We supply handling and joining equipment to machine builders, who fit it into their own production lines. They need a heavy six-axis industrial arm that travels on a straight floor track, so that one arm can serve several stations. It lifts and turns car-body parts, castings and large tools in two or three shifts. Price matters, but downtime costs the user more: this is a middle-priced product that must be serviceable in place.

The arm must hold its load when power fails. An operator must be able to free each arm joint by hand control while the drives are dead. Running into the end of the track at full speed must not damage the structure. The shop is indoors, with dust and oil mist but no washing down. The control cabinet is separate. Every unit comes with a removable trial weight for commissioning. Processes and suppliers are open.

| Item | Target or limit |
|---|---|
| Yearly volume | 300 |
| Payload | 235 kg, centred on the flange axis, 350 mm in front of the flange |
| Reach, first axis to wrist centre | 2.55 m |
| Track | 6 m bed; travel at least 4.2 m, at 1.4 m/s or more |
| Swing about the upright axis | at least ±150° |
| Joint speed | three main axes 80°/s, wrist 100°/s, or more |
| Wrist tilt with hose fitted | at least ±90° |
| Floor space of track and carriage | at most 7.5 × 1.4 m |
| Total mass with trial weight | at most 4.0 t |
| Trial weight | at least 110 kg |
| Supply | 400 V three-phase, 2.7 kW on average |
| Surroundings | 5 to 50 °C |
| Tool interface | ISO 9409-1, 160 mm circle, M12 |
| Tool services | 54 mm hose and 10 mm cable |
| Floor | concrete, M20 anchors |

---

**1. What the load asks of each joint**

The payload's centre lies 200 + 350 = 550 mm from the wrist centre. It loads the tilt axis with 235 × 9.81 × 0.55 = 1.27 kN·m. Stretched out, payload and arm together load the shoulder with about 13.5 kN·m and the elbow with about 5.4 kN·m; both are estimates to be tested. An emergency stop tilts the foot with an estimated 45 kN·m.

**2. Link lengths**

I set the shoulder 320 mm ahead of the first axis, with a lower arm of 1,075 mm. The forearm is 1,142.5 mm long and 200 mm above the elbow axis. With the lower arm at its 85° limit, reach is 320 + 1,075 × sin 85° + √(1,142.5² + 200²) = 2,551 mm.

**3. Carrying the shoulder's moment**

A drive alone would have to hold 13.5 kN·m, about twice the 7.0 kN·m of the largest reducer that I want in the frame. A counterweight 0.7 m behind the shoulder would need 6,600 / (9.81 × 0.7) = 960 kg, which takes the machine over 4 t. A gas spring is smaller, but loses force as it leaks. I choose three nested steel coil springs in a swinging housing.

- They pull 17 kN with the arm upright. The rod moves 223 mm by 85°, and at 95 N/mm the pull rises to 38 kN.
- At 85° the lever is 208 mm, so they give 8.0 kN·m and leave 5.5 kN·m.
- The worst remainder is near 40°, at just under 6.9 kN·m.

**4. Motors, ratios and brakes**

Each axis gets a servo motor with resolver and holding brake. Axes 1 to 3 use hollow cycloidal reducers, whose main bearings carry the links. The motors stand beside the axes and leave the middle free for cables.

| Axis | Total ratio | Motor rpm, needed / limit | Holding need | Rated |
|---|---|---|---|---|
| 1 | 186 | 3,100 / 4,000 | acceleration only | 4.9 kN·m |
| 2 | 256 | 3,840 / 4,000 | under 6.9 kN·m | 6.9 kN·m |
| 3 | 222 | 3,330 / 4,000 | 5.4 kN·m | 5.8 kN·m |
| 4 | 64.6 | 1,830 / 2,000 | 1.3 kN·m | 1.3 kN·m |
| 5 | 132 | 2,650 / 3,000 | 1.3 kN·m | 1.6 kN·m |
| 6 | 81 | 2,570 / 3,000 | none, load centred | 0.72 kN·m |

The shoulder's brake holds 60 N·m × 256 = 15.4 kN·m, enough even without the springs. Those of axes 3, 4 and 5 hold 13.3, 3.6 and 2.6 kN·m. Six sunk buttons at the base release the brakes one by one, from a 24 V rail that no stop switches. A power failure would kill that rail, and someone pinned by the arm can't wait, so a battery in the cabinet takes it over through a regulated 24 V output. All six brakes at 1 A for half an hour draw 6 × 1 × 0.5 = 3 Ah; I choose a 12 Ah lead battery, which leaves 9 Ah for age, heat and fast discharge. The drives don't start while its charge monitor reports a fault.

**5. A slim wrist**

Even axis 6's small reducer with its motor is 69 + 215 = 284 mm long; in line with the tilt axis, most of that would stand outside the cheek. I lay the motor lengthwise in the fork instead. A right-angle gearbox and three spur gears lead to the tilt axis, under a cover 54 mm high. Eccentric seats set the last mesh of axis 4 and both meshes of axis 5.

The forearm turns in two tapered roller bearings, 374 mm apart between their middles. The payload alone puts 235 × 9.81 × (1,536 + 374) / 374 = 11.8 kN on the front one. Its cup therefore sits in a full ring of iron.

**6. Moving two tonnes along the floor**

A 63 mm ball screw 5 m long whirls near 300 rpm between plain supports, yet at 40 mm lead it would need 2,100 rpm for 1.4 m/s. A rack has no such limit. A module 4, 25-tooth pinion moves 314 mm per turn, so 1.6 m/s takes 3,060 rpm at the motor through 10:1.

Arm, carriage and payload weigh an estimated 1,310 + 450 + 235 ≈ 2,000 kg. The rated 5.5 kN gives them 2.75 m/s².

Two size 45 rails lie 680 mm apart, and the two blocks on each are 840 mm apart. The 45 kN·m puts 45 / (0.68 × 2) = 33 kN on a block across the track, or 45 / (0.84 × 2) = 27 kN along it. Tipping over a corner is worst, with √(33² + 27²) = 43 kN on one block. Eight M24 bolts hold the foot, the most loaded with 45 / (4 × 0.392) = 29 kN of its 212 kN proof load (class 8.8).

At full speed the carriage has ½ × 2,000 × 1.6² = 2.6 kJ. Two pairs of polyurethane buffers at each end should take about 3.5 kJ. A drive still pushing with 12 kN adds 1.2 kJ per 0.1 m, which is too much. Damped stops also limit axes 1, 2, 3 and 5.

**7. Iron, plate and sheet at 300 a year**

- **Links, base and saddles:** sand-cast ductile iron. The volume pays for patterns but not for permanent moulds. Faces have 1° to 2° draft in most places and 3 mm stock where they are milled. The lower arm is a closed section with 9 mm walls, 327 × 142 mm where it is weakest. Taken as a plain box, it sees at most (17.5 + 8.0) kN·m / 666 cm³ = 38 MPa fore and aft from drive and springs together, a third of what notched GJS-400 iron bears in fatigue, so stiffness sets its size.
- **Gear covers and motor hood:** sand-cast aluminium A356.
- **Gears:** 16MnCr5, turned, hobbed and case-hardened.
- **Pins and tool flange:** turned 42CrMo4.
- **Bed:** six 1 m modules of milled S235 bars, bolted against shoulders, so that no weld pulls the rail seats out of line.
- **Track covers and trays:** laser-cut and bent. The aluminium covers have grooves against slipping.
- **Gaskets:** NBR, cut on steel-rule dies.
- **Trial weight:** an S235 block, tube and flange, welded together, with three bolted plates; about 127 kg from their sizes.

Motors, reducers, bearings, rails, rack, cable chain, seals and connectors are bought.

**8. Cables through the turning joints**

An outside harness would wrap round the base over ±170°. Mine rises through axis 1, passes through the lower arm, and enters the forearm shaft from behind. A hand hole of 80 × 150 mm in the forearm holds the connector to the wrist motors, so the wrist comes off without redrawing the harness. In the chain, 18 mm power cables bend at 125 mm, or 6.9 diameters. Usual types need 7.5, and the arm's harness is drawn at 3.6: I must find cables rated for that or widen the bends. The tool hose runs outside, in two clamps.

**9. Building it up**

1. Bolt, level and splice the bed, anchor and grout it; fit rack and rails.
2. Run on the saddles; fit end stops, track drive, chain, covers and carriage plate.
3. Join base, reducer 1 and frame on the bench, then bolt them down.
4. Add reducer 2, lower arm and the finished elbow, then the forearm tube.
5. Build the wrist separately and bolt it on.
6. Draw in the harness, then close the covers.
7. Fit the balancer with the arm upright. A jack screw in its lid lifts the rod eye into line, and the crank pin goes in.
8. Fill with oil, set the turn counts at the witness dots, and mount the trial weight.

For service, motors 1 to 4 come off by four screws each, the third after its hood. Motors 2 to 4 take their joint's brake with them, so the arm could drop on the fitter. No casting pattern may be ordered until each of these three joints has a lock pin that holds it during the work; the pins' sizes and their seats in the castings are still open. Motor 5 needs the wrist off the forearm tube first, and the track's motor needs the track covers off. Keyed pinions are drawn in by a central screw.

**10. Check against the brief**

| Target | Verdict |
|---|---|
| 300 a year | processes chosen for it |
| 235 kg payload | not shown; axes 2 and 4 have almost no margin and axis 3 has 7%, on estimated masses. Masses and motor ratings at 50 °C must be settled before release, or larger drives chosen; then to be tested |
| 2.55 m reach | met, 2,551 mm |
| Track travel and speed | met, 4.7 m at 1.6 m/s on the 6 m bed |
| Swing | met, ±170° |
| Joint speeds | met, at least 90°/s and 120°/s |
| Tilt with hose | met, 104° on the worse side |
| Floor space | met, 6.7 × 1.24 m |
| Mass | about 3.4 t estimated (1,310 + 450 + 1,500 + 127 kg); to be weighed |
| Trial weight | met, about 127 kg |
| 400 V supply | met, motors and drive outputs are for 3 × 400 V |
| 2.7 kW average | to be tested |
| 5 to 50 °C, dust and oil mist | to be tested, once the two bare boards above the base's open underside are coated |
| Tool flange, hose and cable, anchors | met in size: M12 on 160 mm, 54 mm clamps, 7 to 11 mm gland, 22 mm anchor holes; the anchors' pull must still be worked out for the buyer's concrete |
| Holding and hand release | holding met by brake torque; release by the buttons only once the cabinet has its 12 Ah battery for a power failure (3 Ah needed), which isn't in the model yet; if the cabinet is dead too, the buttons need a 24 V source at the base's connector |
| Service in place | not yet met for motors 2 to 4, whose joints lack their lock pins; the rest to be tested |
| Full-speed end stop | not met while the drive pushes; needs larger buffers or a limit switch that cuts the drive first, then to be tested; buffers are renewed afterwards |
| Two or three shifts | not shown; lives of reducers, bearings, gears, rail blocks, springs and cables must be worked out for the buyer's cycle |
| Price | not costed |

The model still lacks the lock pins of axes 2 to 4, with their seats in the castings, the cabinet's 12 Ah battery, the coating of the two boards, and the larger buffers or limit switch for the track's ends.

I accept these trade-offs:

- The middle and inner balancer springs reach about 730 MPa at full stroke. Peened and preset wire of these sizes should bear 770 MPa or more, so peening and presetting are not optional. That is only 5% on an assumed value: fatigue between about 330 and 730 MPa stays open until the maker proves it, or the springs must be redesigned.
- The hose does not follow axes 4 and 6 through their full ranges.
- Cable ways and the base's underside are open, which rules out washing down.
- Axis 5 keeps about 2.3 minutes of play.
- Screw pockets in the cast covers have square mouths, which need deburring by hand before paint.

design.py (build123d, millimetres) builds the pieces and their assembly, and ends with product, the parts list, where each made piece names the folder of its shop programs. Its other words: bodies: what moves as one, the first standing still; joins: how the copies of a body hold; joints: a tree, each at 0 in the pose drawn; loops: pins that close a linkage; couples: gears, screws, belts and cables; springs: their two ends; cables: drawn only; order: each copy with the way it comes from, and how far; show: about six seconds of the product at work; stands: false if it is held, hung or bolted down; mounted: what a wall, door or bench holds; yearly: how many are made in a year; spec: the ratings, loads, sizes and flows of such a product; drives: what moves each axis; tools: tool points with their payload. Part 1 of 6:

FILE: design.py
"""Six-axis arm, 2.55 m reach and 235 kg payload, on a 6 m floor track, with a test load on its flange."""
import functools
import math
from bisect import bisect
from collections import namedtuple
from itertools import accumulate

from build123d import *


# A link's own frame has X forward, Y left and Z up at the calibration pose. On a face square to X a point is (y, z), to Y (x, z), to Z (x, y).
Holes = namedtuple("Holes", "kind side level points d depth")  # side: the way the face looks; level: where it lies
Gear = namedtuple("Gear", "module teeth start end play shift", defaults=[0])  # play: what comes off each tooth's thickness; shift: of the profile, in modules
Key = namedtuple("Key", "width height length sunk")
Motor = namedtuple("Motor", "width length spigot bolt_radius screw bore key rotor")
Reducer = namedtuple("Reducer", "carrier body flange spigot head mount end wheel tube carrier_bolts carrier_screw case_bolts case_screw carrier_pins case_pins")
Gearbox = namedtuple("Gearbox", "size depth reach spigot bolts screw bore key motor")
Ring = namedtuple("Ring", "bore outside width")
Spring = namedtuple("Spring", "wire outside coils free seat floor")  # seat: its step on the piston; floor: its step in the housing
Plug = namedtuple("Plug", "at size screws screw cutout gland")  # gland: diameter, reach and height
Damper = namedtuple("Damper", "d length")
Stop = namedtuple("Stop", "centre radii middle half beyond face thickness damper damper_at")  # a sector; its ends lie beyond the radii at middle +- half


def polar(radius, angle, centre=(0, 0)):
    return centre[0] + radius * math.cos(math.radians(angle)), centre[1] + radius * math.sin(math.radians(angle))


def circle(radius, count, centre=(0, 0), turn=0):
    """A bolt circle that straddles the line at the angle turn."""
    return [polar(radius, turn + (k + 0.5) * 360 / count, centre) for k in range(count)]


def grid(us, vs):
    return [(u, v) for u in us for v in vs]


def oblong(u0, u1, v0, v1, r):
    """The corner circles of a rounded rectangle."""
    return [(u1 - r, v0 + r, r), (u1 - r, v1 - r, r), (u0 + r, v1 - r, r), (u0 + r, v0 + r, r)]


def round_lobes(outline, inset, angles):
    """Screw places inside an outline's edge: a list of angles for each of its circles."""
    return [polar(r - inset, a, (u, v)) for (u, v, r), turns in zip(outline, angles) for a in turns]


def lobe_screws(outline, inset, angles):
    """Screw places, and the middles of the pockets for their heads, which are open to the edge."""
    return round_lobes(outline, inset, angles), round_lobes(outline, inset - 5, angles)


def stop_outline(stop, r=3):
    """A sector about the origin with its middle on +X."""
    inner, outer = stop.radii
    corner = lambda way, far: (*polar(far, way * (stop.half + math.degrees(math.asin((stop.beyond - r) / far)))), r)
    return [(0, 0, outer), corner(1, outer - r + 0.1), corner(1, inner + r + 0.1), (0, 0, -inner), corner(-1, inner + r + 0.1), corner(-1, outer - r + 0.1)]


def apart(a, b):
    return a.module * (a.teeth + b.teeth) / 2


def tip(gear):
    return round(gear.module * (gear.teeth + 2 + 2 * gear.shift), 2)


def tight(d):
    """A shaft that is pressed or shrunk into an H7 bore: 0.2% over, and 0.08 at most."""
    return round(d + min(d / 500, 0.08), 2)


def snug(d):
    """A keyed shank that a screw draws into an H7 bore, and that comes out again."""
    return round(d + d / 1900, 2)


DECK = 450  # floor to the base's foot
SHOULDER = (320, 780)
LOWER_ARM = 1075
ELBOW_OFFSET = 200
FOREARM = 1142.5
FLANGE = 200
BASE_HEADING = -90
POSE = {1: -43, 2: -42, 3: 28, 4: 0, 5: 14, 6: 0}
RANGE = {1: (-170, 170), 2: (-65, 85), 3: (-180, 70), 4: (-300, 300), 5: (-120, 120), 6: (-360, 360)}
OVERRUN = 3  # from the end of a range to its stop
SPEED = {1: 100, 2: 90, 3: 90, 4: 170, 5: 120, 6: 190}
TORQUE = {1: (4900, 12000), 2: (6900, 17500), 3: (5800, 12000), 4: (1300, 2800), 5: (1600, 2600), 6: (720, 1700)}  # rated, peak
TRAVEL = (-2330, 2370)

# ---- Shop standards
STOCK = 3  # on cast faces that are machined
DRAFT = 2
LEAD_IN = 0.8
EDGE_BREAK = 0.35  # on cut edges that a hand meets
PLAY = 0.04  # off a pilot or a running shaft
WIDE_PLAY = 0.15  # at a large pilot
RING_FIT = 0.03  # a bearing ring's interference: shafts m6, bores N7
PIN_FIT = 0.025  # a ground pin's interference: p6 in a reamed hole
BACKLASH, FINE_BACKLASH = 0.1, 0.01
ECCENTRIC, ECCENTRIC_ANGLE = 0.1, 75  # of the seats that are turned to set the meshes of axes 4 and 5
PITCH = {3: 0.5, 4: 0.7, 5: 0.8, 6: 1, 8: 1.25, 10: 1.5, 12: 1.75, 16: 2, 18: 1.5, 20: 2.5, 24: 3}
TAP_DRILL = {3: 2.5, 4: 3.3, 5: 4.2, 6: 5, 8: 6.8, 10: 8.5, 12: 10.2, 16: 14, 18: 16.5, 20: 17.5, 24: 21}
OIL_PLUG = 18  # DIN 908, M18 x 1.5
CLEAR = {3: 3.4, 4: 4.5, 5: 5.5, 6: 6.6, 8: 9, 10: 11, 12: 13.5, 16: 17.5, 20: 22, 24: 26}
HEX_KEY = {3: 2.5, 4: 3, 5: 4, 6: 5, 8: 6, 10: 8, 12: 10, 16: 14, 20: 17}
SPANNER, NUT_HEIGHT, LOCK_NUT_HEIGHT = {6: 10, 8: 13, 16: 24, 20: 30, 24: 36}, {8: 6.8, 20: 18, 24: 21.5}, {8: 9.2, 24: 28.7}
KEY_6, KEY_8, KEY_8_SHORT = Key(6, 6, 28, 3.5), Key(8, 7, 28, 4), Key(8, 7, 20, 4)  # DIN 6885 A
KEY_10, KEY_14, KEY_20 = Key(10, 8, 56, 5), Key(14, 9, 56, 5.5), Key(20, 12, 40, 7.5)
DOWEL, DOWEL_LENGTH, LARGE_DOWEL, LARGE_DOWEL_LENGTH = 8, 20, 12, 30
COUNTERSINK = {8: 17.9, 16: 33.6}  # ISO 10642
DAMPER_STUD, DAMPER_STUD_LENGTH = 8, 9
MARK = 5  # drilled witness dots
O_RING_CORD = 3
GASKET, GASKET_GAP = 1, 0.8  # as cut, and as squeezed

# ---- Bought drive units
LARGE = Motor(174, 275, 130, 100, 12, 24, KEY_8, 100)
MEDIUM = Motor(150, 225, 110, 82.5, 10, 19, KEY_6, 92)
SMALL = Motor(124, 215, 90, 65, 8, 19, KEY_6, 64)
MOTOR_FLANGE, MOTOR_SPIGOT, MOTOR_SHANK, MOTOR_SCREW = 16, 5, 35, 30
MOTOR_3_SCREW = 35  # its seat is aluminium
MOTOR_KEY = 16  # flange face to the middle of the key
ROTOR_SCREW = {LARGE: 8, MEDIUM: 6}  # draws the pinion in
SOCKET_BACK, SOCKET_OUT, SOCKET_APART = 90, 22, 18
REDUCER_1 = Reducer(210, 250, 288, 248, 75, 110, 135, 140, 202, circle(185, 12), 16, circle(268, 16), 16, [(185, 0)], [(268, 0)])
REDUCER_2 = Reducer(175, 203, 236, 198, 105, 140, 170, 175, 237, circle(145, 12), 16, circle(218, 16), 16, [(145, 0)], [(218, 0)])
REDUCER_3 = Reducer(135, 157, 185, 152, 90, 120, 147, 351, 401, circle(110, 10, turn=90), 16, circle(170, 16), 12, [(0, 110)], [(-170, 0)])
REDUCER_6 = Reducer(60, 79, 96, 77.5, 22, 42, 69, 0, 0, circle(38, 8), 12, circle(87, 12), 8, grid((-50, 50), (0,)), [])
RATIO = {1: 31, 2: 64, 3: 37, 5: 50, 6: 81, 7: 10}  # axis 7 is the track
INPUT_SHAFT, INPUT_GEAR, INPUT_BORE, INPUT_BOLTS = 110, 130, 74, circle(46, 6)
INPUT_COLLAR = Ring(INPUT_SHAFT, 118, 6)
CABLE_TUBE, CABLE_BORE = 70, 62
PINION_WAY, TUBE_WAY = 72, 80
TRACK_GEARBOX = Gearbox(150, 190, 150, 100, circle(75, 4), 12, 45, KEY_14, LARGE)
WRIST_GEARBOX = Gearbox(140, 144, 92, 70, circle(53, 6), 10, 38, KEY_10, SMALL)
GEARBOX_SPIGOT, GEARBOX_SHANK, GEARBOX_KEY, GEARBOX_SCREW = 4, 70, -34, 10
BEARINGS = {"32928": Ring(140, 190, 32), "32924": Ring(120, 165, 29), "32920": Ring(100, 140, 25), "32005": Ring(25, 47, 15),
            "61822": Ring(110, 140, 16), "NU208": Ring(40, 80, 18), "NNC4912": Ring(60, 85, 25), "22208": Ring(40, 80, 28)}
CAGE_ROOM, CAGE_DEPTH = {"32928": 178, "32924": 155, "32920": 131}, 5  # behind the cups of the tapered bearings
CONE_CORNER = {"32928": 2}  # at the back of the bore, ISO 355; it clears the shaft's fillet
TUBE_SEAL, FOREARM_SEAL, WRIST_SEAL, ROD_SEAL = Ring(70, 90, 10), Ring(160, 190, 15), Ring(100, 120, 6), Ring(50, 60, 8)
BUSH = Ring(50.06, 60, 40)
LOCKNUT, IDLER_SHIM, EYE_WASHER, WASHER = Ring(100, 130, 18), Ring(60.2, 70, 6), Ring(25, 50, 5), Ring(25, 44, 4)
LAY_SHIM, TILT_SHIM, ROLL_SHIM = Ring(37, 46.8, 0.5), Ring(100.2, 114, 0.5), Ring(120.2, 134, 0.5)  # picked to preload the tapered bearings
FRICTION_WASHER, GREASE_SHIELD = Ring(44, 98, 0.2), Ring(100.2, 138, 0.3)
EARTH_BARREL = (13, 0, 14)
SLEEVE, SMALL_WASHER = Ring(6.4, 9, 3), Ring(6.4, 12, 1.6)
CIRCLIPS = {80: Ring(73.5, 83.5, 2.5), 85: Ring(78, 88.5, 3), 140: Ring(135, 143, 2.5)}  # DIN 472, and the light series SB for the thin bearing, as they sit in their grooves

# ---- Gears
# With the eccentric seats set, axis 4 has 1.2 and axis 5 has 2.3 minutes of play.
MAIN_PINION = Gear(2.5, 24, -64, -35, BACKLASH)
LARGE_WHEEL, SHOULDER_WHEEL = Gear(2.5, 144, 0, 25, BACKLASH), Gear(2.5, 96, 0, 25, BACKLASH)
WHEEL_PILOT, WHEEL_WEB, WHEEL_TO_MOTOR = 3, 14, 62
ROLL_SHIFT, ROLL_COLLAR, ROLL_NECK = 0.4, 21.5, 16.8
ROLL_PINION, LAY_WHEEL = Gear(1.5, 13, -54, -30, BACKLASH / 2, ROLL_SHIFT), Gear(1.5, 140, 0, 20, BACKLASH / 2, -ROLL_SHIFT)
LAY_PINION, ROLL_WHEEL = Gear(2.5, 17, 19, 65, FINE_BACKLASH), Gear(2.5, 102, 6, 48, FINE_BACKLASH)
TILT_PINION, IDLER, TILT_WHEEL = Gear(4, 17, 66, 103, FINE_BACKLASH), Gear(4, 46, 0, 36, FINE_BACKLASH), Gear(4, 45, 50, 86, FINE_BACKLASH)
TRACK_PINION = Gear(4, 25, 63, 100, BACKLASH)
DRAW_SCREWS = {"Main pinion": (ROTOR_SCREW[LARGE], 100, -49), "Roll pinion": (ROTOR_SCREW[MEDIUM], 100, ROLL_PINION.start),
               "Track pinion": (GEARBOX_SCREW, 140, 50), "Tilt pinion": (GEARBOX_SCREW, 140, 50)}  # thread, length, level of the head's seat
JACK_THREAD = 20  # a screw in it pushes on the slackened draw screw and lifts the pinion out
ECCENTRIC_RING, IDLER_SHANK = 57, 55
IDLER_SOCKET, IDLER_SCREW_SEAT, IDLER_HEAD = 35, 21, 41  # an M16 screw clamps pin, bearing ring and spacer to the cheek
IDLER_BOSS, IDLER_BOSS_RADIUS = 60, 45  # holds its thread, down to this depth under the cheek's face
RACK_PITCH = math.pi * TRACK_PINION.module

# ---- Track
MODULE, MODULES, TRACK_START = 1000, 6, -2900
TRACK_END = TRACK_START + MODULE * MODULES
BEAM_GAP = 1
BED_ENDS = (TRACK_START + BEAM_GAP / 2, TRACK_END - BEAM_GAP / 2)
MODULE_Y = [TRACK_START + MODULE * (k + 0.5) for k in range(MODULES)]
SLEEPER_Y = (-250, 250)
SLEEPER_X, SLEEPER_WIDTH, SLEEPER = (-720, 470), 120, 20
RAIL_X, BEAM_WIDTH, BEAM_TOP = 340, 80, 110
BEAM_FOOT, RAIL_SHOULDER, RACK_LEDGE = SLEEPER - 1.5, 4, 3  # milled seats
BEAM_SCREW_Y, BEAM_GRIP = (-42, 42), 44
SPLICE, SPLICE_OUTLINE, SPLICE_SCREWS = 12, oblong(-120, 120, 35, 95, 6), grid((-95, -50, 50, 95), (65,))
RAIL_WIDTH, RAIL_HEIGHT, RAIL_GRIP, BLOCK_HEIGHT = 45, 38, 21, 60  # size 45 profile rail, ISO 12090
RAIL_PITCH, RAIL_END = 105, 27.5  # the rail's lengths meet in the middle of each module
RAIL_SCREW_Y = sorted(way * (RAIL_END + k * RAIL_PITCH) for way in (-1, 1) for k in range(5))
BLOCK_BOLTS = grid((-50, 50), (-40, 40))
RACK_X, RACK_Z, RACK_WIDTH, RACK_LINE, RACK_GRIP = RAIL_X - BEAM_WIDTH / 2 + RACK_LEDGE, 29, 39, 35, 25
RACK_SCREWS = grid([125 * (k - 3.5) for k in range(8)], (RACK_Z + 14,))  # the play in these holes sets the pitch across the joints
BED_EARTH = (-468, 0)
END_SCREW_Z, END_PLATE, END_FOOT_Y = (42, 88), 20, 290  # welded end stops, for 45 kN on each buffer
BUFFER_AT, BUFFER_D, BUFFER_LENGTH, BUFFER_FLAT = (392, 352), 100, 100, 298
STRIKE_PAD_BACK = BUFFER_LENGTH + END_PLATE  # each buffer of the carriage meets its like on the stop
END_PLATE_OUTLINE, STRIKE_PAD_OUTLINE = oblong(-445, 445, 15, 255, 10), oblong(-55, 55, -55, 55, 10)
GUSSET_OUTLINE = [(END_PLATE, SLEEPER, 0), (318, SLEEPER, 0), (308, 45, 10), (250, 385, 12), (STRIKE_PAD_BACK, 397, 0),
                  (STRIKE_PAD_BACK, BUFFER_AT[1] + 16, 0), (STRIKE_PAD_BACK - 4, BUFFER_AT[1], -10), (STRIKE_PAD_BACK, BUFFER_AT[1] - 16, 0),  # clear of the buffer's stud
                  (STRIKE_PAD_BACK, 307, 0), (135, 287, -20), (135, 265, -20), (END_PLATE, 245, 0)]
COVER_TOP, COVER_HALF, COVER, COVER_LIP, COVER_GAP = 255, 440, 5, 29, 2
COVER_SCREW_X = 330
GROOVE_Y, GROOVE_WIDTH, GROOVE_DEPTH, GROOVE_HALF = [100 * k for k in range(-4, 5)], 6, 1, 400
POST, POST_Y, POST_SCREW_X = 15, (-265, 265), (-100, -20)  # clear of the rail's screws
POST_OUTLINE = [(0, SLEEPER, 0), (20, 192, -20), (375, 234, 5), (380, COVER_TOP - COVER, 0), (-380, COVER_TOP - COVER, 0), (-375, 234, 5), (-140, 200, -20), (-120, SLEEPER, 0)]
CHAIN_X, TRAY_HALF, TRAY_HEIGHT, TRAY, TRAY_SHIFT, TRAYS = -602, 110, 130, 2, -200, 4
TRAY_SCREWS = [(-82, SLEEPER_Y[0] - TRAY_SHIFT), (82, SLEEPER_Y[1] - TRAY_SHIFT)]
CHAIN_WIDTH, CHAIN_HEIGHT, CHAIN_RADIUS, CHAIN_LINK, CHAIN_BEND_Y, CHAIN_LINKS = 126, 64, 125, 91, -1880, 14
CHAIN_END_Y = CHAIN_BEND_Y + CHAIN_LINK * CHAIN_LINKS
CHAIN_SCREWS = grid((-44, 44), (CHAIN_END_Y + 22,))
CHAIN_FOOT, ANCHOR_Y, ANCHOR_SCREWS = 6, CHAIN_END_Y + 48, grid((84,), (-14, 14))

# ---- Carriage
CARRIAGE_HALF, CARRIAGE_Y, PLATE, PLATE_CHAMFER = 478, (-460, 720), 30, 1.5
SADDLE_HALF, SADDLE_TOP, SADDLE_FOOT, SADDLE_SEAT = 540, DECK - PLATE, BEAM_TOP + BLOCK_HEIGHT, 204
SADDLE_Y = CARRIAGE_Y[0] + SADDLE_HALF
BLOCK_Y = (-420, 420)
SADDLE_RIBS = (-280, -95, 95, 280)
SADDLE_SCREWS = grid((437,), SADDLE_RIBS) + grid((365, 445), (-520, 520))
PLATE_SCREWS = [(way * u, SADDLE_Y + v) for way in (1, -1) for u, v in SADDLE_SCREWS]
FOOT_SCREWS = [(RAIL_X + u, y + v) for y in BLOCK_Y for u, v in BLOCK_BOLTS]
CHEEK_HOLE = (190, 330)
DRIVE_X, DRIVE_PLATE, DRIVE_GRIP = 225, 25, 12
DRIVE_Z = RACK_Z + RACK_LINE + TRACK_PINION.module * TRACK_PINION.teeth / 2
DRIVE_SCREWS, DRIVE_DOWELS = grid((-98, 98), (190,)) + grid((-36, 36), (200,)), grid((-68, 68), (198,))
BRUSH_AT, BRUSH_LENGTH = (RACK_X - RACK_WIDTH / 2, -90), SADDLE_FOOT - RACK_Z - RACK_WIDTH  # oils the rack
GEARBOX_SCREWS = [(u, DRIVE_Z + v) for u, v in TRACK_GEARBOX.bolts]
DRIVE_PLATE_OUTLINE = [(66, 50, 15), (108, 165, 10), (108, 206, 10), (-108, 206, 10), (-108, 165, 10), (-66, 50, 15)]
SHELF_TOP = SLEEPER + TRAY + 2 * CHAIN_RADIUS
SHELF, SHELF_X, SHELF_Y, SHELF_LEG = 5, -700, (-630, 200), 88
SHELF_SCREWS = grid((-60, 150, 310), (215,))
CLEAT_AT, CLEAT_CABLES, CLEAT_OUT = SHELF_SCREWS[1], {-1: (28, 7), 1: (52, 12)}, 30  # on the right saddle; place and size of the track motor's cables
APRON, APRON_HALF, APRON_LIP_Y, APRON_LIP_Z, APRON_BACK = 3, 335, -545, 270, -415
APRON_Y = CARRIAGE_Y[0] - 7
APRON_SCREWS, WIPER_SCREWS = grid((-300, 300), (-435,)), grid((-185, 185), (-525,))
WIPER, WIPER_X, WIPER_Y = 8, (-440, 375), (-556, -476)
PUMP_AT, PUMP_SIZE, PUMP_SCREWS = (-30, 345), (150, 110, 75), grid((-90, 90), (-40,))
OILER_AT = [(-185, 350), (150, 350)]
JUNCTION_AT, JUNCTION_SIZE, JUNCTION_SCREWS = (-660, 60), (70, 200, 90), grid((0,), (-112, 112))

# ---- Base
FOOT_OUTLINE = [(135, -135, 250), (135, 135, 250), (-135, 135, 250), (-662, 200, 60), (-662, -200, 60), (-135, -135, 250)]
FOOT_HEIGHT, BASE_WALL, BASE_SEAT, BASE_CEILING, BASE_FLOOR, BASE_RIM = 80, 10, 190, 169, 186, 296
BASE_DRUM = [(0, 40), (340, 40), (336, 120, 60), (328, 178), (327, 196, 4), (318, 202), (316, 232), (312, 238), (310, BASE_RIM, 5),
             (298, BASE_RIM, 4), (294, BASE_FLOOR, 8), (226, BASE_FLOOR), (224, BASE_SEAT + 7), (206, BASE_SEAT + 7), (205, BASE_SEAT + STOCK),
             (162, BASE_SEAT + STOCK), (160, BASE_FLOOR), (0, BASE_FLOOR)]
BASE_VAULT = [(0, 20), (326, 20), (322, 115, 40), (308, BASE_CEILING, 12), (226, BASE_CEILING), (214, 160), (156, 160), (146, 174), (50, 174), (49, 200), (0, 200)]
FOOT_BOLTS = [polar(392, 45 + 90 * k + off) for k in range(4) for off in (-6, 6)]
FOOT_BOLT_SEAT = 56
FOOT_PINS = [polar(392, 45), polar(392, 225)]
BOX_TOP, BOX_OUTLINE, BOX_WINDOW = 150, oblong(-716, -384, -208, 208, 25), oblong(-688, -412, -180, 180, 20)  # connector box
PANEL, PANEL_OUTLINE, PANEL_EARTH, BOX_FACE = 6, oblong(-711, -389, -203, 203, 20), (-660, 10), BOX_TOP - GASKET_GAP
PANEL_SCREWS = grid((-700, -400), (-120, 120)) + grid((-550,), (-192, 192))
POWER_PLUG = Plug((-640, -95), (82, 94, 110), grid((-32.5, 32.5), (-55, 55)), 5, (71, 86), (46, 90, 72))  # rectangular connector, size 32 B
SIGNAL_PLUG = Plug((-555, -95), (43, 93, 88), grid((-16, 16), (-51.5, 51.5)), 4, (35, 86), (34, 85, 62))  # size 16 B
TRACK_PLUG = Plug((-507, -95), (27, 23, 70), grid((0,), (-15, 15)), 3, (21, 21), (18, 40, 52))  # size 3 A
PLUGS, PLUG_FOOT, PLUG_INSERT = {"Power connector": POWER_PLUG, "Signal connector": SIGNAL_PLUG, "Track connector": TRACK_PLUG}, 5, 22
BRAKE_BOARD_AT, BRAKE_BOARD, BRAKE_BOARD_HOLES = (-455, -80), (64, 180), grid((-27, 27), (-85, 0, 85))
BUTTONS = grid((12,), [25 * (k - 2.5) for k in range(6)])
BUTTONS_AT = [(BRAKE_BOARD_AT[0] + u, BRAKE_BOARD_AT[1] + v) for u, v in BUTTONS]
BUTTON_GUARD, BUTTON_WELL, BUTTON_GUARD_AT = 12, 18, (BUTTONS_AT[0][0], BRAKE_BOARD_AT[1])  # the buttons lie 6 deep in its wells
BUTTON_GUARD_OUTLINE, BUTTON_GUARD_SCREWS = oblong(-16, 16, -95, 95, 8), grid((0,), (-84, 84))
MEASURING_BOARD_AT, MEASURING_BOARD, MEASURING_BOARD_HOLES = (-590, 95), (150, 100), grid((-70, 70), (-45, 45))
BATTERY_AT, BATTERY_SCREWS = (-455, 95), grid((0,), (-48, 48))
RESOLVER_PLUGS, LINK_PLUG, BATTERY_PLUG, BRAKE_PLUGS = grid((-48, -17, 14), (-42, 42)) + [(45, 42)], (66, 18), (66, -18), [(-20, 45), (-20, -42)]
BOARD, STANDOFF = 1.6, 15
STOP_PIN_AT, STOP_LUG, STOP_SOCKET, STOP_SLEEVE = (352, 0), 40, 55, Ring(36, 60, 48)  # stop of axis 1
HARNESS, HARNESS_Z, HARNESS_CLAMP = 60, 60, (-262, 0)

# ---- Frame
FRAME_FOOT, FRAME_VAULT, FRAME_TOP, FRAME_RADIUS = BASE_SEAT + REDUCER_1.mount, 362, 376, 306
FRAME_SEAT = BASE_SEAT + REDUCER_1.wheel + WHEEL_TO_MOTOR
MOTOR_ANGLE = {1: 125, 2: 110, 3: 100}
MOTOR_1 = polar(apart(MAIN_PINION, LARGE_WHEEL), MOTOR_ANGLE[1])
MOTOR_2 = polar(apart(MAIN_PINION, SHOULDER_WHEEL), MOTOR_ANGLE[2], SHOULDER)
HUB_FACE = -105  # reducer 2 meets the lower arm here
CHEEK_FACE, CHEEK_SEAT = HUB_FACE + REDUCER_2.mount, HUB_FACE + REDUCER_2.wheel + WHEEL_TO_MOTOR
CHEEK_FACED, CHEEK_STEP = 284, 392
CHEEK_OUTLINE = [(250, 375, 30), (*SHOULDER, 258), (70, 375, 30)]
CHEEK_DOME = [(0, 40), (247, 40), (244, 92, 30), (120, 122, 200), (0, 122)]
BUTTRESS = [(360, -125, 140, 46, 268, 3.5), (440, -80, 121, 46, 312, 3.5), (520, -46, 112, 52, 350, 3.5), (630, 45, 88, 85, 330, 3)]
CABLE_WINDOW = (200, 455)
CABLE_COVER_OUTLINE = [(*CABLE_WINDOW, 56), (*SHOULDER, 56)]
CABLE_COVER_LOBES, CABLE_COVER_ANGLES = [(*CABLE_WINDOW, 56), (*polar(70, 250, SHOULDER), 56)], [(190, 310), (160, 340)]
CABLE_COVER_SCREWS, CABLE_COVER_POCKETS = lobe_screws(CABLE_COVER_LOBES, 7, CABLE_COVER_ANGLES)
CABLE_COVER_HEIGHT, CABLE_COVER_GRIP = 76, 28
CRADLE_PAD = [(-75, -262, 30), (-70, -120, 30), (-140, -60, 30), (-265, -60, 30), (-228, -150, 30), (-165, -218, 30)]
CRADLE_SCREWS, CRADLE_INNER_SCREWS = [polar(270, 203 + 12.5 * k) for k in range(5)], [polar(160, 208 + 17 * k) for k in range(3)]
CRADLE_DOWELS = [polar(215, 207), polar(215, 246)]
FRAME_PLUGS = [polar(150, 285), polar(215, 170)]
CHEEK_PLUG, CHEEK_DRAIN = polar(110, 195, SHOULDER), polar(172, 282, SHOULDER)
SHOULDER_STOP = Stop(SHOULDER, (240, 283), 260, 12, 15, CHEEK_FACE, 50, Damper(50, 25), (262, 26))  # the lower arm's shroud meets it
STOP_CIRCLE, STOP_SCREW_ANGLES, STOP_DOWEL_ANGLES = 261, (-9, 0, 9), (-4.5, 4.5)
STOP_SCREWS, STOP_DOWELS = ([polar(STOP_CIRCLE, SHOULDER_STOP.middle + a, SHOULDER) for a in angles] for angles in (STOP_SCREW_ANGLES, STOP_DOWEL_ANGLES))

# ---- Balancer but for its rear end
BALANCER_Y, TRUNNION, CRANK = -238, (-430, 630), 212
CRANK_ANGLE = math.degrees(math.atan2(TRUNNION[1] - SHOULDER[1], TRUNNION[0] - SHOULDER[0]))  # in line with the arm upright
CRANK_PIN = polar(CRANK, CRANK_ANGLE)
CAN_REAR, CAN_FRONT, CAN_SEAT, CAN_RADIUS, CAN_BORE, CAN_BOSS = -170, 400, 380, 148, 139, 168
LID, LID_RADIUS, LID_SCREWS = 10, 162, circle(151, 8)
GUIDE_SCREWS, GUIDE_D, GUIDE_FLANGE = circle(58, 6), 85, 14
GUIDE_NOSE = 38  # off its crank pin the eye lands here, 5 past its shortest working length, and holds the springs
LID_ROOM, LID_SEAT, LID_CROWN = 34, 45, 47
ROD_D, ROD_LENGTH, EYE_REACH, EYE_WIDTH, EYE_RADIUS = 50, 576, 110, 44, 56
ROD_TAIL, EYE_SET_SCREW = 32, (-92, 0)
EYE_SEAT, CRANK_PIN_END = 20, 85
EYE_CLAMP = EYE_SEAT + BEARINGS["22208"].width
EYE_OUTLINE = [(0, 0, EYE_RADIUS), (5 - EYE_REACH, 42, 5), (5 - EYE_REACH, -42, 5)]
PISTON_HUB = 30
OUTER_SPRING, MIDDLE_SPRING, INNER_SPRING = Spring(27, 268, 7.75, 700, 10, 0), Spring(21, 206, 10.25, 725, 16, 0), Spring(16, 156, 13.25, 700, 22, 5)  # together 17 kN with the arm upright, 38 kN at 85 degrees
CRADLE_FACE, CRADLE_PLATE, BRACKET_Y = TRUNNION[0] + 50, 38, 190
CRADLE_OUTLINE = [(-215, -428, 25), (-75, -262, 32), (-70, -120, 32), (-215, -48, 25), (CRADLE_FACE + 2, -29, 6), (CRADLE_FACE + 2, -447, 6)]
BRACKET_OUTLINE = [(48, -88, 2), (48, 88, 2), (21, 85, 5), (2, 60, -14), (0, 0, 46), (2, -60, -14), (21, -85, 5)]
BRACKET_BOLTS, BRACKET_GRIP = (-73, 73), 34

# ---- Lower arm: rows are (height, y0, y1, -front, rear, fullness, parting)
ARM_PLANE = Plane((0, 0, 0), x_dir=(0, 0, 1), z_dir=(-1, 0, 0))
ARM_ROWS = [(40, -194, 70, -272, 272, 4.5, 0), (150, -195, 66, -246, 234, 4.5, 0), (260, -204, 44, -212, 172, 4.5, 0), (400, -232, -12, -180, 140, 4.5, 0),
            (540, -268, -84, -162, 147, 4.5, 0), (690, -300, -158, -150, 177, 4.5, 0), (900, -316, -162, -162, 200, 4.5, 0), (1040, -317, -160, -184, 188, 4.5, 0),
            (LOWER_ARM + 185, -317, -160, -185, 185, 4.5, 0)]
ARM_WALL = 9
HUB_RADIUS, HUB_OUTSIDE, HUB_WEB, HUB_MOUTH, SHROUD_FACE, SHROUD_BORE = 250, -204, 26, 163, 28, 243
ELBOW_FACE, TOP_OUTSIDE, TOP_MOUTH = -235, -322, 128  # reducer 3 meets the lower arm at ELBOW_FACE
ELBOW = (0, LOWER_ARM)
CARRIER_PILOT = 6
ARM_WINDOW = [(30, 478, 30), (62, 528, 30)]
ARM_EARTH = (-100, 0)
HUB_COVER, HUB_COVER_LAP = 3, 18
HUB_COVER_SCREWS, TOP_COVER_SCREWS = circle(HUB_MOUTH + HUB_COVER_LAP / 2, 6, turn=CRANK_ANGLE), circle(TOP_MOUTH + HUB_COVER_LAP / 2, 6)

# ---- Elbow housing
HOUSING_RIGHT, HOUSING_LEFT, HOUSING_REAR, HOUSING_FRONT = ELBOW_FACE + REDUCER_3.mount, 112, -232, 190
GEAR_JOINT, REAR_JOINT = HOUSING_LEFT + GASKET_GAP, HOUSING_REAR  # the covers' faces; the rear one holds a bearing, and lies metal to metal with anaerobic sealant
ELBOW_STOP = Stop((0, 0), (158, 190), 33.75, 38, -20, ELBOW_FACE + REDUCER_3.head, 44, Damper(30, 20), (175, 30))  # under three of the reducer's screws
ELBOW_STOP_SCREWS, ELBOW_STOP_GRIP = circle(math.hypot(*REDUCER_3.case_bolts[0]), len(REDUCER_3.case_bolts), turn=-ELBOW_STOP.middle)[:3], 28
ELBOW_LUG_ANGLES = (ELBOW_STOP.middle + ELBOW_STOP.half - RANGE[3][0] + OVERRUN, ELBOW_STOP.middle - ELBOW_STOP.half - RANGE[3][1] - OVERRUN + 360)  # the lower arm's lug that it meets
TUBE = (0, ELBOW_OFFSET)
MOTOR_3 = polar(apart(MAIN_PINION, LARGE_WHEEL), MOTOR_ANGLE[3])
MOTOR_3_SEAT = ELBOW_FACE + REDUCER_3.wheel + WHEEL_TO_MOTOR
INPUT_BEARING = HOUSING_LEFT - 26  # the shoulder for the bearing that locates the reducer's input shaft
BARREL_ROWS = [(-222, -106, 106, 85, 335, 2.8, 200), (-60, -108, 108, 80, 345, 2.8, 200), (80, -111, 109, 70, 372, 2.8, 200), (150, -111, 109, 68, 372, 2.8, 200)]
BARREL_ROOM = [(-176, -90, 90, 100, 322, 2.6, 200), (-60, -96, 96, 92, 333, 2.8, 200), (80, -98, 97, 84, 359, 2.8, 200), (126, -98, 97, 82, 360, 2.8, 200)]
GEAR_CASE, WHEEL_ROOM = [(0, 0, 208), (*MOTOR_3, 165)], [(0, 0, 187), (*MOTOR_3, 141)]
GEAR_CASE_SCREWS, GEAR_CASE_POCKETS = lobe_screws(GEAR_CASE, 12, [(12, 180, 215, 250, 290, 330), (22, 75, 125, 178)])
GEAR_CASE_DOWELS = round_lobes(GEAR_CASE, 12, [(232,), (35,)])
GEAR_COVER_ROOF, GEAR_COVER_TOP, GEAR_COVER_GRIP = 146, 166, 20
GEAR_COVER_PLUGS = [(-120, -95), (135, 40)]
HOOD_RADIUS, HOOD_HEIGHT, HOOD_WALL, HOOD_FLANGE, HOOD_RIM = 143, 292, 5, 158, 9
HOOD_GRIP, HOOD_SEAT, HOOD_SEAT_RADIUS = 7.5, 50, 169  # milled seats for the screws' heads, open to the edge
HOOD_SCREW_RADIUS, HOOD_SCREW_ANGLES = 150, (-115, -55, 55, 115)
HOOD_SEAM, HOOD_STEP, HOOD_BULGE, HOOD_BULGE_END = 232, 3, [(*polar(108, 85), 47)], 215
HOOD_VENTS = grid((-18, 18), (60, 110, 160, 210))  # on top
HOOD_SCREWS, HOOD_SEATS = ([polar(r, a) for a in HOOD_SCREW_ANGLES] for r in (HOOD_SCREW_RADIUS, HOOD_SEAT_RADIUS))
LUG_AT, LUG_RADIUS, LUG_FACE = (-15, -22), 90, 262
LUG_SCREWS, LUG_BORE = circle(72, 6), 120
LAY_SHAFT = (0, ELBOW_OFFSET - apart(LAY_PINION, ROLL_WHEEL))  # drive of axis 4
LAY_BORE = polar(ECCENTRIC, -ECCENTRIC_ANGLE, LAY_SHAFT)
MOTOR_4_ANGLE = 295
MOTOR_4 = polar(apart(ROLL_PINION, LAY_WHEEL), MOTOR_4_ANGLE, LAY_SHAFT)
REAR_CASE = [(*TUBE, 151), (-15, 20, 115), (*MOTOR_4, 101)]
REAR_WALL, REAR_POCKET = 28, [(12, -20, 64), (54, 76, 22), (-38, 76, 22)]  # keeps the rear wall even
ROLL_GEAR_ROOM = [(*TUBE, 134), (*LAY_SHAFT, 113), (*MOTOR_4, 50), (10, 50, 112)]
REAR_CASE_SCREWS, REAR_CASE_POCKETS = lobe_screws([*REAR_CASE, (0, 80, 150)], 9, [(10, 65, 115, 170), (195,), (245, 300, 360), (0,)])
REAR_CASE_DOWELS = round_lobes(REAR_CASE, 9, [(90,), (), (272,)])
REAR_COVER_GRIP, LAY_SEAT, MOTOR_4_SEAT = 84, -326, -355
REAR_PLUG = (70, 275)
FRONT_BEARING, SHAFT_FACE, SHAFT_PILOT, SHAFT_PILOT_LENGTH = 140, 215, 180, 6
FRONT_BOSS_RADIUS, FRONT_BOSS_END = 112, BARREL_ROOM[-1][0]  # carries the front bearing's cup all round, through the gear case
CAP_RADIUS, CAP_DEPTH, CAP_ENTRY, CAP_HOLE, CAP_SCREWS = 58, 98, 55, 48, circle(66, 3)
CAP_RIM, CAP_CROWN, CAP_EDGE, CAP_ROOT = 74, 56.3, 18, 1.5
GUARD_SCREWS, GUARD_X, GUARD_Z, GUARD_OUT = grid((-25, 25), (-150,)), 45, (-225, -55), 100
STAY_AT, STAY_SCREWS, STAY_LEG, STAY_EYE, STAY_HOLE = (135, -95), grid((-14, 14), (0,)), 62, (48, 0), 18
SHEET = 3

# ---- Forearm and wrist, from the wrist centre
WRIST_FACE, FORK_SIDE, FORK_GAP, FORK_THROAT = -560, 135, 99, -225
TUBE_LENGTH = FOREARM + WRIST_FACE - SHAFT_FACE
TUBE_RADIUS, TUBE_NECK, TUBE_BORE, TUBE_FLANGE, TUBE_FLANGE_D, TUBE_PILOT, TUBE_BOLTS = 97, 104, 87, 20, 256, 200, circle(115, 12)
TUBE_PIN, TUBE_RECESS = 115, SHAFT_PILOT_LENGTH + 2
HATCH_AT, HATCH_FACE, HATCH = (0, TUBE_LENGTH / 2), 100, 6  # the hand hole on the tube's left side
HATCH_OUTLINE, HATCH_WINDOW, HATCH_SCREWS = oblong(-58, 58, -93, 93, 25), oblong(-40, 40, -75, 75, 20), grid((-49, 49), (-72, 0, 72))
HATCH_GLAND, WRIST_PLUG_AT, WRIST_PLUG_SIZE, WRIST_PLUG_SCREWS = (0, -52), (0, 15), (58, 56, 34), grid((0,), (-36, 36))
FORK_ROWS = [(-552, -122, 122, -122, 122, 2), (-515, -140, 140, -124, 124, 2.3), (-455, -178, 178, -126, 126, 3.2), (-370, -200, 200, -127, 127, 4),
             (-150, -200, 200, -126, 126, 4), (126, -200, 200, -126, 126, 4)]
FORK_ROOM = [(-570, -96, 96, -96, 96, 2), (-528, -97, 97, -97, 97, 2), (-480, -118, 118, -112, 112, 2.8), (-400, -122, 122, -114, 114, 5), (-236, -122, 122, -114, 114, 6)]
IDLER_AT = (-apart(IDLER, TILT_WHEEL), 0)  # drive of axis 5
GEARBOX_AT = (IDLER_AT[0] - apart(TILT_PINION, IDLER), 0)
IDLER_BORE, MOUNT_BORE = (polar(ECCENTRIC, 180 + ECCENTRIC_ANGLE, p) for p in (IDLER_AT, GEARBOX_AT))
MOUNT_FLANGE, MOUNT_D, MOUNT_LIP, MOUNT_SEAT, MOUNT_SCREWS = 168, 128, 16, 39, circle(74, 6)
FORK_WINDOW = (-335, 0)
WRIST_COVER_OUTLINE = [(0, 0, 117), (*IDLER_AT, 117), (-300, 0, 102), (*IDLER_AT, 117)]
WRIST_COVER_SCREWS, WRIST_COVER_POCKETS = lobe_screws(WRIST_COVER_OUTLINE, 8.5, [(-95, -32, 32, 95), (92,), (105, 255), (268,)])
WRIST_COVER_HEIGHT, WRIST_COVER_GRIP, WRIST_PLUG = 54, 28, (-300, 50)
TILT_SIDE, TILT_SEAT, TILT_REAR, TILT_BOLTS = 96, 88, -66, circle(36, 8)
TRUNNION_LENGTH = FORK_SIDE - TILT_SEAT + GREASE_SHIELD.width + TILT_SHIM.width
FINGER, FINGER_HALF, FINGER_REACH = 12, 22, 91  # stop of axis 5, under the left cover
FINGER_OUTLINE = [(0, 0, 57), (59, -FINGER_HALF - 10, -10), (FINGER_REACH - 6, 6 - FINGER_HALF, 6), (FINGER_REACH - 6, FINGER_HALF - 6, 6), (59, FINGER_HALF + 10, -10)]
TILT_STOPS, TILT_STOP_BUSH, TILT_STOP_LENGTH, TILT_STOP_DEPTH = [polar(88, a) for a in (-148, 148)], Ring(16, 30, 15), 40, 24
TILT_ROOM = oblong(-67, 67, -67, 67, 36)
TILT_CAP_OUTLINE, TILT_CAP_DEPTH, TILT_CAP_GRIP = [(0, 0, 90)], 80, 28
TILT_CAP_SCREWS, TILT_CAP_POCKETS = lobe_screws(TILT_CAP_OUTLINE, 10, [(90, 270)])
CARRIER_6 = 164
TILT_FRONT = CARRIER_6 - REDUCER_6.mount
TOOL_D, TOOL_RECESS, TOOL_PIN = 200, 100, polar(80, 90)  # ISO 9409-1-160-11-M12
TOOL_HOLES = [polar(80, 90 + 30 * k) for k in range(1, 12)]

# ---- Hose and test load
TOOL_CABLE = 10
HOSE, CLAMP_HEIGHT, CLAMP_FOOT, CLAMP_SCREWS = 54, 80, 12, grid((0,), (-42, 42))
FOREARM_CLAMP = (-432, 0)
HOLDER, HOLDER_EYE, HOLDER_CLAMP = 8, (-95, 250), (-30, 352)
HOLDER_OUTLINE = [(0, 0, 132), (75, 180, -45), (-10, 392, 20), (-50, 392, 20), (-105, 376, -25), (*HOLDER_EYE, 100), (-125, 118, -30)]
LOAD_FLANGE_D, LOAD_FLANGE, LOAD_TUBE, LOAD_TUBE_WALL = 190, 18, 90, 10
LOAD_X, LOAD_WIDTH, LOAD_Z, LOAD_PLATE, LOAD_PLATES = (550, 825), 150, (-250, 50), 20, 3
LOAD_TUBE_LENGTH = LOAD_X[0] - FLANGE - HOLDER - LOAD_FLANGE
LOAD_BOLTS = grid((-42, 42), (-195, -20))
LOAD_SIDE_HOLES = [(595, -105), (690, -25), (690, -205), (780, -125)]
LOAD_EYE = (690, 0)


# ---- Features
def spot(axis, level, point=(0, 0)):
    u, v = point
    return Vector({"X": (level, u, v), "Y": (u, level, v), "Z": (u, v, level)}[axis[-1]])


def sign(side):
    return -1 if side[0] == "-" else 1


def seat(side, level, point=(0, 0), turn=0):
    """A place on a face, with its z looking to that side; turn counts from the face's first coordinate toward its second."""
    return Plane(spot(side, level, point), x_dir=spot(side, 0, polar(1, turn)), z_dir=spot(side, sign(side))).location


def tangents(circles, inset=0):
    """A belt laid counter-clockwise round circles (a negative radius is a hollow corner): where it meets each, its middle there, and where it leaves."""
    circles = [(u, v, r - inset) for u, v, r in circles]
    normals = [math.degrees(math.atan2(b[1] - a[1], b[0] - a[0]) - math.acos((a[2] - b[2]) / math.dist(a[:2], b[:2]))) for a, b in zip(circles, circles[1:] + circles[:1])]
    arcs = []
    for (u, v, r), enter, leave in zip(circles, normals[-1:] + normals, normals):
        sweep = (leave - enter) % 360 - (360 if r < 0 else 0)
        arcs.append([polar(r, enter + sweep * part, (u, v)) for part in (0, 0.5, 1)])
    return arcs


def outline(circles, inset=0):
    """The sketch inside such a belt."""
    with BuildSketch() as sketch:
        if len(circles) == 1:
            with Locations(circles[0][:2]):
                Circle(circles[0][2] - inset)
        else:
            arcs = tangents(circles, inset)
            with BuildLine():
                for arc, following in zip(arcs, arcs[1:] + arcs[:1]):
                    if math.dist(arc[0], arc[2]) > 1e-6:
                        ThreePointArc(*arc)
                    Line(arc[2], following[0])
            make_face()
    return sketch.sketch


def pad(circles, axis, start, end, edge=0, draft=DRAFT, inset=0):
    """An outline drawn from start to end along the axis, with draft and a rounded far edge."""
    side = ("+" if end > start else "-") + axis
    if side in ("-X", "+Y", "-Z"):
        circles = [(u, -v, r) for u, v, r in reversed(circles)]
    with BuildPart() as block:
        extrude(outline(circles, inset), abs(end - start), dir=(0, 0, 1), taper=draft)
        if edge:
            fillet(block.faces().sort_by(Axis.Z)[-1].edges(), edge)
    return block.part.moved(seat(side, start))


def prism(circles, axis, start, end, inset=0):
    return pad(circles, axis, start, end, draft=0, inset=inset)


def rod(d, axis, start, end, centre=(0, 0)):
    return Solid.make_cylinder(d / 2, abs(end - start)).moved(seat(axis, min(start, end), centre))


def brick(xs, ys, zs):
    return Solid.make_box(*(abs(b - a) for a, b in (xs, ys, zs)), Plane((min(xs), min(ys), min(zs))))


def spun(profile, axis="Z", centre=(0, 0)):
    """A body of revolution from corners (radius, level) or (radius, level, fillet)."""
    with BuildPart() as round_body:
        with BuildSketch(Plane.XZ) as half:
            Polygon(*(p[:2] for p in profile), align=None)
            for r, level, radius in (p for p in profile if len(p) == 3):
                fillet(half.vertices().sort_by_distance((r, level, 0))[0], radius)
        revolve(axis=Axis.Z)
    return round_body.part.moved(seat(axis, 0, centre, 17))


def stepped(steps, inside=False):
    """The lathe contour of [z, (d, z), (d, z), ...] with a lead-in on each edge, as (radius, z) from its low end up."""
    level, points, out = steps[0], [], -1 if inside else 1
    for k, (d, end) in enumerate(steps[1:], 1):
        rises = [out * (d - steps[j][0]) / 2 if 0 < j < len(steps) else math.inf for j in (k - 1, k + 1)]
        low, high = (LEAD_IN if rise > 1.4 else max(rise, 0) for rise in rises)
        points += [(d / 2 - out * low, level), (d / 2, level + low), (d / 2, end - high), (d / 2 - out * high, end)]
        level = end
    return list(dict.fromkeys((round(r, 3), round(z, 3)) for r, z in points))


def turned(outside, inside=None, radius=0, shoulders=()):
    contour, bore = stepped(outside), stepped(inside, True) if inside else [(0, outside[0]), (0, outside[-1][1])]
    roots = [min(p for p in contour if p[1] == level) for level in shoulders]
    return spun([(*p, radius) if p in roots else p for p in contour] + bore[::-1])


def hole_profile(kind, d, depth):
    """Half the section of a hole, from its mouth down. Drills end in a point of 118 degrees."""
    r = d / 2
    mouth = [(0, 0), (r + LEAD_IN, 0), (r, -LEAD_IN)] if kind.startswith(("bored", "reamed")) else [(0, 0), (r, 0)]
    if kind in ("tapped", "reamed"):
        pilot, floor = (TAP_DRILL[d] / 2, depth + 3 * PITCH[d]) if kind == "tapped" else (r - 0.1, depth + 2)
        return mouth + [(r, -depth), (pilot, -depth), (pilot, -floor), (0, -floor - 0.6 * pilot)]
    return mouth + [(r, -depth), (0, -depth - (0.6 * r if kind.endswith("blind") else 0))]


def drill(table):
    """Takes a table of holes out of the piece that is being built."""
    for holes in table:
        if holes.kind == "slot":
            cut(prism([(*p, holes.d / 2) for p in holes.points], holes.side[-1], holes.level, holes.level - sign(holes.side) * holes.depth))
            continue
        cutter = spun(hole_profile(holes.kind, holes.d, holes.depth))
        add([cutter.moved(seat(holes.side, holes.level, p)) for p in holes.points], mode=Mode.SUBTRACT)


def cut(*bodies):
    for taken in bodies:
        add(taken, mode=Mode.SUBTRACT)


def tooth_gaps(gear):
    """What the hob takes from the blank: involute gaps of 20 degrees, the first on +X."""
    pitch, pressure = gear.module * gear.teeth / 2, math.radians(20)
    middle, gap = pitch + gear.shift * gear.module, (math.pi / 2 - 2 * gear.shift * math.tan(pressure)) * gear.module + gear.play
    base, root, top = pitch * math.cos(pressure), middle - 1.25 * gear.module, middle + 1.05 * gear.module
    involute = lambda r: math.tan(a := math.acos(min(base / r, 1))) - a
    half_gap = lambda r: math.degrees(gap / (2 * pitch) + involute(r) - involute(pitch))
    low, waist = max(base, middle - 0.95 * gear.module), middle - gear.module
    radii = [low + (top - low) * part for part in (0, 0.12, 0.35, 0.65, 1)]
    step, foot, edges = 360 / gear.teeth, math.degrees(0.33 * gear.module / root), []
    for k in range(gear.teeth):
        at = lambda r, a: Vector(*polar(r, k * step + a), gear.start)
        fall, rise = [at(r, -half_gap(r)) for r in reversed(radii)], [at(r, half_gap(r)) for r in radii]
        undercut = [(waist, math.degrees(((0.42 + 46 * (1 - gear.shift) ** 2 / gear.teeth ** 2) * gear.module + (gear.play - BACKLASH) / 2) / waist))] * (gear.teeth < 30)
        corners = [fall[-1], *(at(r, -a) for r, a in undercut), at(root, -foot), at(root, foot), *(at(r, a) for r, a in undercut), rise[0]]
        edges += [Edge.make_spline(fall), *map(Edge.make_line, corners, corners[1:]), Edge.make_spline(rise), Edge.make_line(rise[-1], at(top, step - half_gap(top)))]
    return Solid.extrude(Face(Wire.make_circle(top + 2, Plane.XY.offset(gear.start)), [Wire(edges)]), (0, 0, gear.end - gear.start))


def key_in(key, d, middle):
    """A parallel key, or its seat, on the +X side of a shaft along Z."""
    ends = [(0, middle + way * (key.length - key.width) / 2, key.width / 2) for way in (-1, 1)]
    return prism(ends, "X", d / 2 - key.sunk, d / 2 - key.sunk + key.height)


def keyway_reach(key, d):
    return d / 2 - key.sunk + key.height + 0.3


def keyway(key, d, start, end):
    return brick((0, keyway_reach(key, d)), (-key.width / 2, key.width / 2), (start, end))


def folded(path, thickness, axis, start, end):
    """Sheet along the corners of its middle line, bent square with an inside radius of one thickness."""
    ways = [(Vector(b) - Vector(a)).normalized() for a, b in zip(path, path[1:])]
    lefts = [Vector(-w.Y, w.X) * thickness / 2 for w in ways]
    shifts = [lefts[0], *(a + b for a, b in zip(lefts, lefts[1:])), lefts[-1]]
    plane = {"X": Plane.YZ.offset(start), "Y": Plane.XZ.offset(-start), "Z": Plane.XY.offset(start)}[axis]
    with BuildPart() as sheet:
        with BuildSketch(plane) as edge:
            Polygon(*(Vector(p) - s for p, s in zip(path, shifts)), *(Vector(p) + s for p, s in zip(path[::-1], shifts[::-1])), align=None)
            for p, s, a, b in zip(path[1:], shifts[1:], ways, ways[1:]):
                inward = s * a.cross(b).Z
                fillet(edge.vertices().sort_by_distance(Vector(p) + inward)[0], thickness)
                fillet(edge.vertices().sort_by_distance(Vector(p) - inward)[0], 2 * thickness)
        extrude(amount=end - start, dir=spot(axis, 1))
    return sheet.part


def ring_seat(number):
    """Diameter and depth of the bore for a bearing's outer ring."""
    return BEARINGS[number].outside - RING_FIT, BEARINGS[number].width


def cage_room(number, side, level, centre):
    return Holes("milled", side, level, [centre], CAGE_ROOM[number], CAGE_DEPTH)


def pin_holes(side, level, pins, centre=(0, 0)):
    """For the dowels that clock a reducer, or hold a stop."""
    return Holes("reamed", side, level, [(centre[0] + u, centre[1] + v) for u, v in pins], LARGE_DOWEL, LARGE_DOWEL_LENGTH / 2)


def draw_holes(name, gear, shank_end):
    """The way for a pinion's draw screw, from the toothed end."""
    d, _, level = DRAW_SCREWS[name]
    if shank_end > 0:
        return [Holes("sunk", "-Z", gear.start, O, 15, level - gear.start)] * (level > gear.start) + [Holes("drilled", "-Z", level, O, CLEAR[d], shank_end - level)]
    return [Holes("sunk", "+Z", gear.end, O, TAP_DRILL[JACK_THREAD], gear.end - level), Holes("tapped", "+Z", gear.end, O, JACK_THREAD, 25), Holes("drilled", "-Z", shank_end, O, CLEAR[d], level - shank_end)]


def clip_groove(bore, level):
    """Diameter and levels of the groove for a circlip that bears on a ring at that level."""
    return CIRCLIPS[bore].outside, level, level + CIRCLIPS[bore].width + 0.15


def located(side, level, pins, d, depth):
    """For two dowels: a reamed hole, and a short slot that points at it."""
    (u0, v0), (u1, v1) = pins
    toward = math.degrees(math.atan2(v0 - v1, u0 - u1))
    return [Holes("reamed", side, level, pins[:1], d, depth), Holes("slot", side, level, [polar(way, toward, pins[1]) for way in (-0.5, 0.5)], d, depth)]


def motor_bolts(motor, centre=(0, 0), turn=0):
    return circle(motor.bolt_radius, 4, centre, turn)

def motor_seat(motor, side, level, centre, turn, *way_in, tapped=MOTOR_SCREW - MOTOR_FLANGE + 3):
    """The pilot bore for a motor's spigot, the way in for its pinion (diameter and depth, unless it is cored), and four tapped holes."""
    return [Holes("bored", side, level, [centre], motor.spigot, MOTOR_SPIGOT + 1), *([Holes("milled", side, level, [centre], *way_in)] if way_in else []),
            Holes("tapped", side, level, motor_bolts(motor, centre, turn), motor.screw, tapped)]


# ---- Flowing bodies, lofted through rows of sections
def section(x, y0, y1, z0, z1, n, mid, slope, side):
    """The outline across X at x: y0 to y1 wide at height mid, z0 to z1 high. n: 2 an ellipse, 3 full, 6 nearly square; (above, below) if they differ. Both halves lean in from mid by slope, the draft."""
    y, half, edges = (y0 + y1) / 2, (y1 - y0) / 2, []
    for high, power in zip((z1 - mid, z0 - mid), n if isinstance(n, tuple) else (n, n)):
        if abs(high) < 1e-6:
            edges.append(Edge.make_line((x, y1, mid), (x, y0, mid)))
            continue
        lean = min(slope * abs(high), 0.6 * half)
        turns = [k * math.pi / 400 for k in range(401)]
        rise = [abs(math.sin(t)) ** (2 / power) if 0 < k < 400 else 0 for k, t in enumerate(turns)]
        fine = [Vector(x, y + (half - lean * r) * math.copysign(abs(math.cos(t)) ** (2 / power), math.cos(t)), mid + high * r) for t, r in zip(turns, rise)]
        run = [0, *accumulate((b - a).length for a, b in zip(fine, fine[1:]))]
        spots = [(bisect(run, s := run[-1] * k / 12) - 1, s) for k in range(1, 12)]
        points = [fine[0], *(fine[i] + (fine[i + 1] - fine[i]) * ((s - run[i]) / (run[i + 1] - run[i])) for i, s in spots), fine[-1]]
        ways = [Vector(0, -lean, way * high).normalized() * (run[-1] / 12) for way in (1, -1)]
        edges.append(Edge.make_spline(points, ways, parameters=list(range(13)), scale=False))
    return Wire([edges[side < 0], Edge.make_line((x, y0, mid), (x, y1, mid))] if side else edges)


def rounded(s, depth, how):
    """Rows that close the end s over depth: a "dome", a barrel about "y" or "z" (which narrows at its tip, for draft), or "flat" with an edge of that radius."""
    x, y0, y1, z0, z1, n, mid = s
    y, out = (y0 + y1) / 2, []
    for f in (0.12, 0.2, 0.3, 0.4, 0.5, 0.6, 0.7, 0.8, 0.87, 0.93, 0.97, 0.99, 1):
        fy, fz = {"dome": (f, f), "y": (1, f), "z": (f, 1 - (1 - f) ** 4 * 1.3), "flat": (1, 1)}[how]
        edge = abs(depth) * (1 - f) * (how == "flat")
        out.append((x + depth * (1 - math.sqrt(1 - f * f)), y + (y0 - y) * fy + edge, y + (y1 - y) * fy - edge, mid + (z0 - mid) * fz + edge, mid + (z1 - mid) * fz - edge, n, mid))
    return out


def even(rows):
    """Rows at even steps, on curves that pass through the given ones and never overshoot them: a loft through uneven sections bulges."""
    flat = [(*r[:5], *(r[5] if isinstance(r[5], tuple) else (r[5], r[5])), r[6]) for r in rows]
    steps = [math.hypot(b[0] - a[0], max(abs(v - u) for u, v in zip(a[1:5], b[1:5]))) for a, b in zip(flat, flat[1:])]
    rates = [[(v - u) / h for u, v in zip(a, b)] for a, b, h in zip(flat, flat[1:], steps)]
    slopes = [rates[0], *([2 * p * q / (p + q) if p * q > 0 else 0 for p, q in zip(a, b)] for a, b in zip(rates, rates[1:])), rates[-1]]
    out, count = [], min(max(round(sum(steps) / 15), 20), 40)
    for i in range(count):
        s, k = i * sum(steps) / (count - 1), 0
        while k < len(steps) - 1 and s > steps[k]:
            s, k = s - steps[k], k + 1
        t, h = s / steps[k], steps[k]
        r = [(1 + 2 * t) * (1 - t) ** 2 * a + t * (1 - t) ** 2 * h * p + t * t * (3 - 2 * t) * b + t * t * (t - 1) * h * q for a, b, p, q in zip(flat[k], flat[k + 1], slopes[k], slopes[k + 1])]
        out.append((*r[:5], (r[5], r[6]), r[7]))
    return out
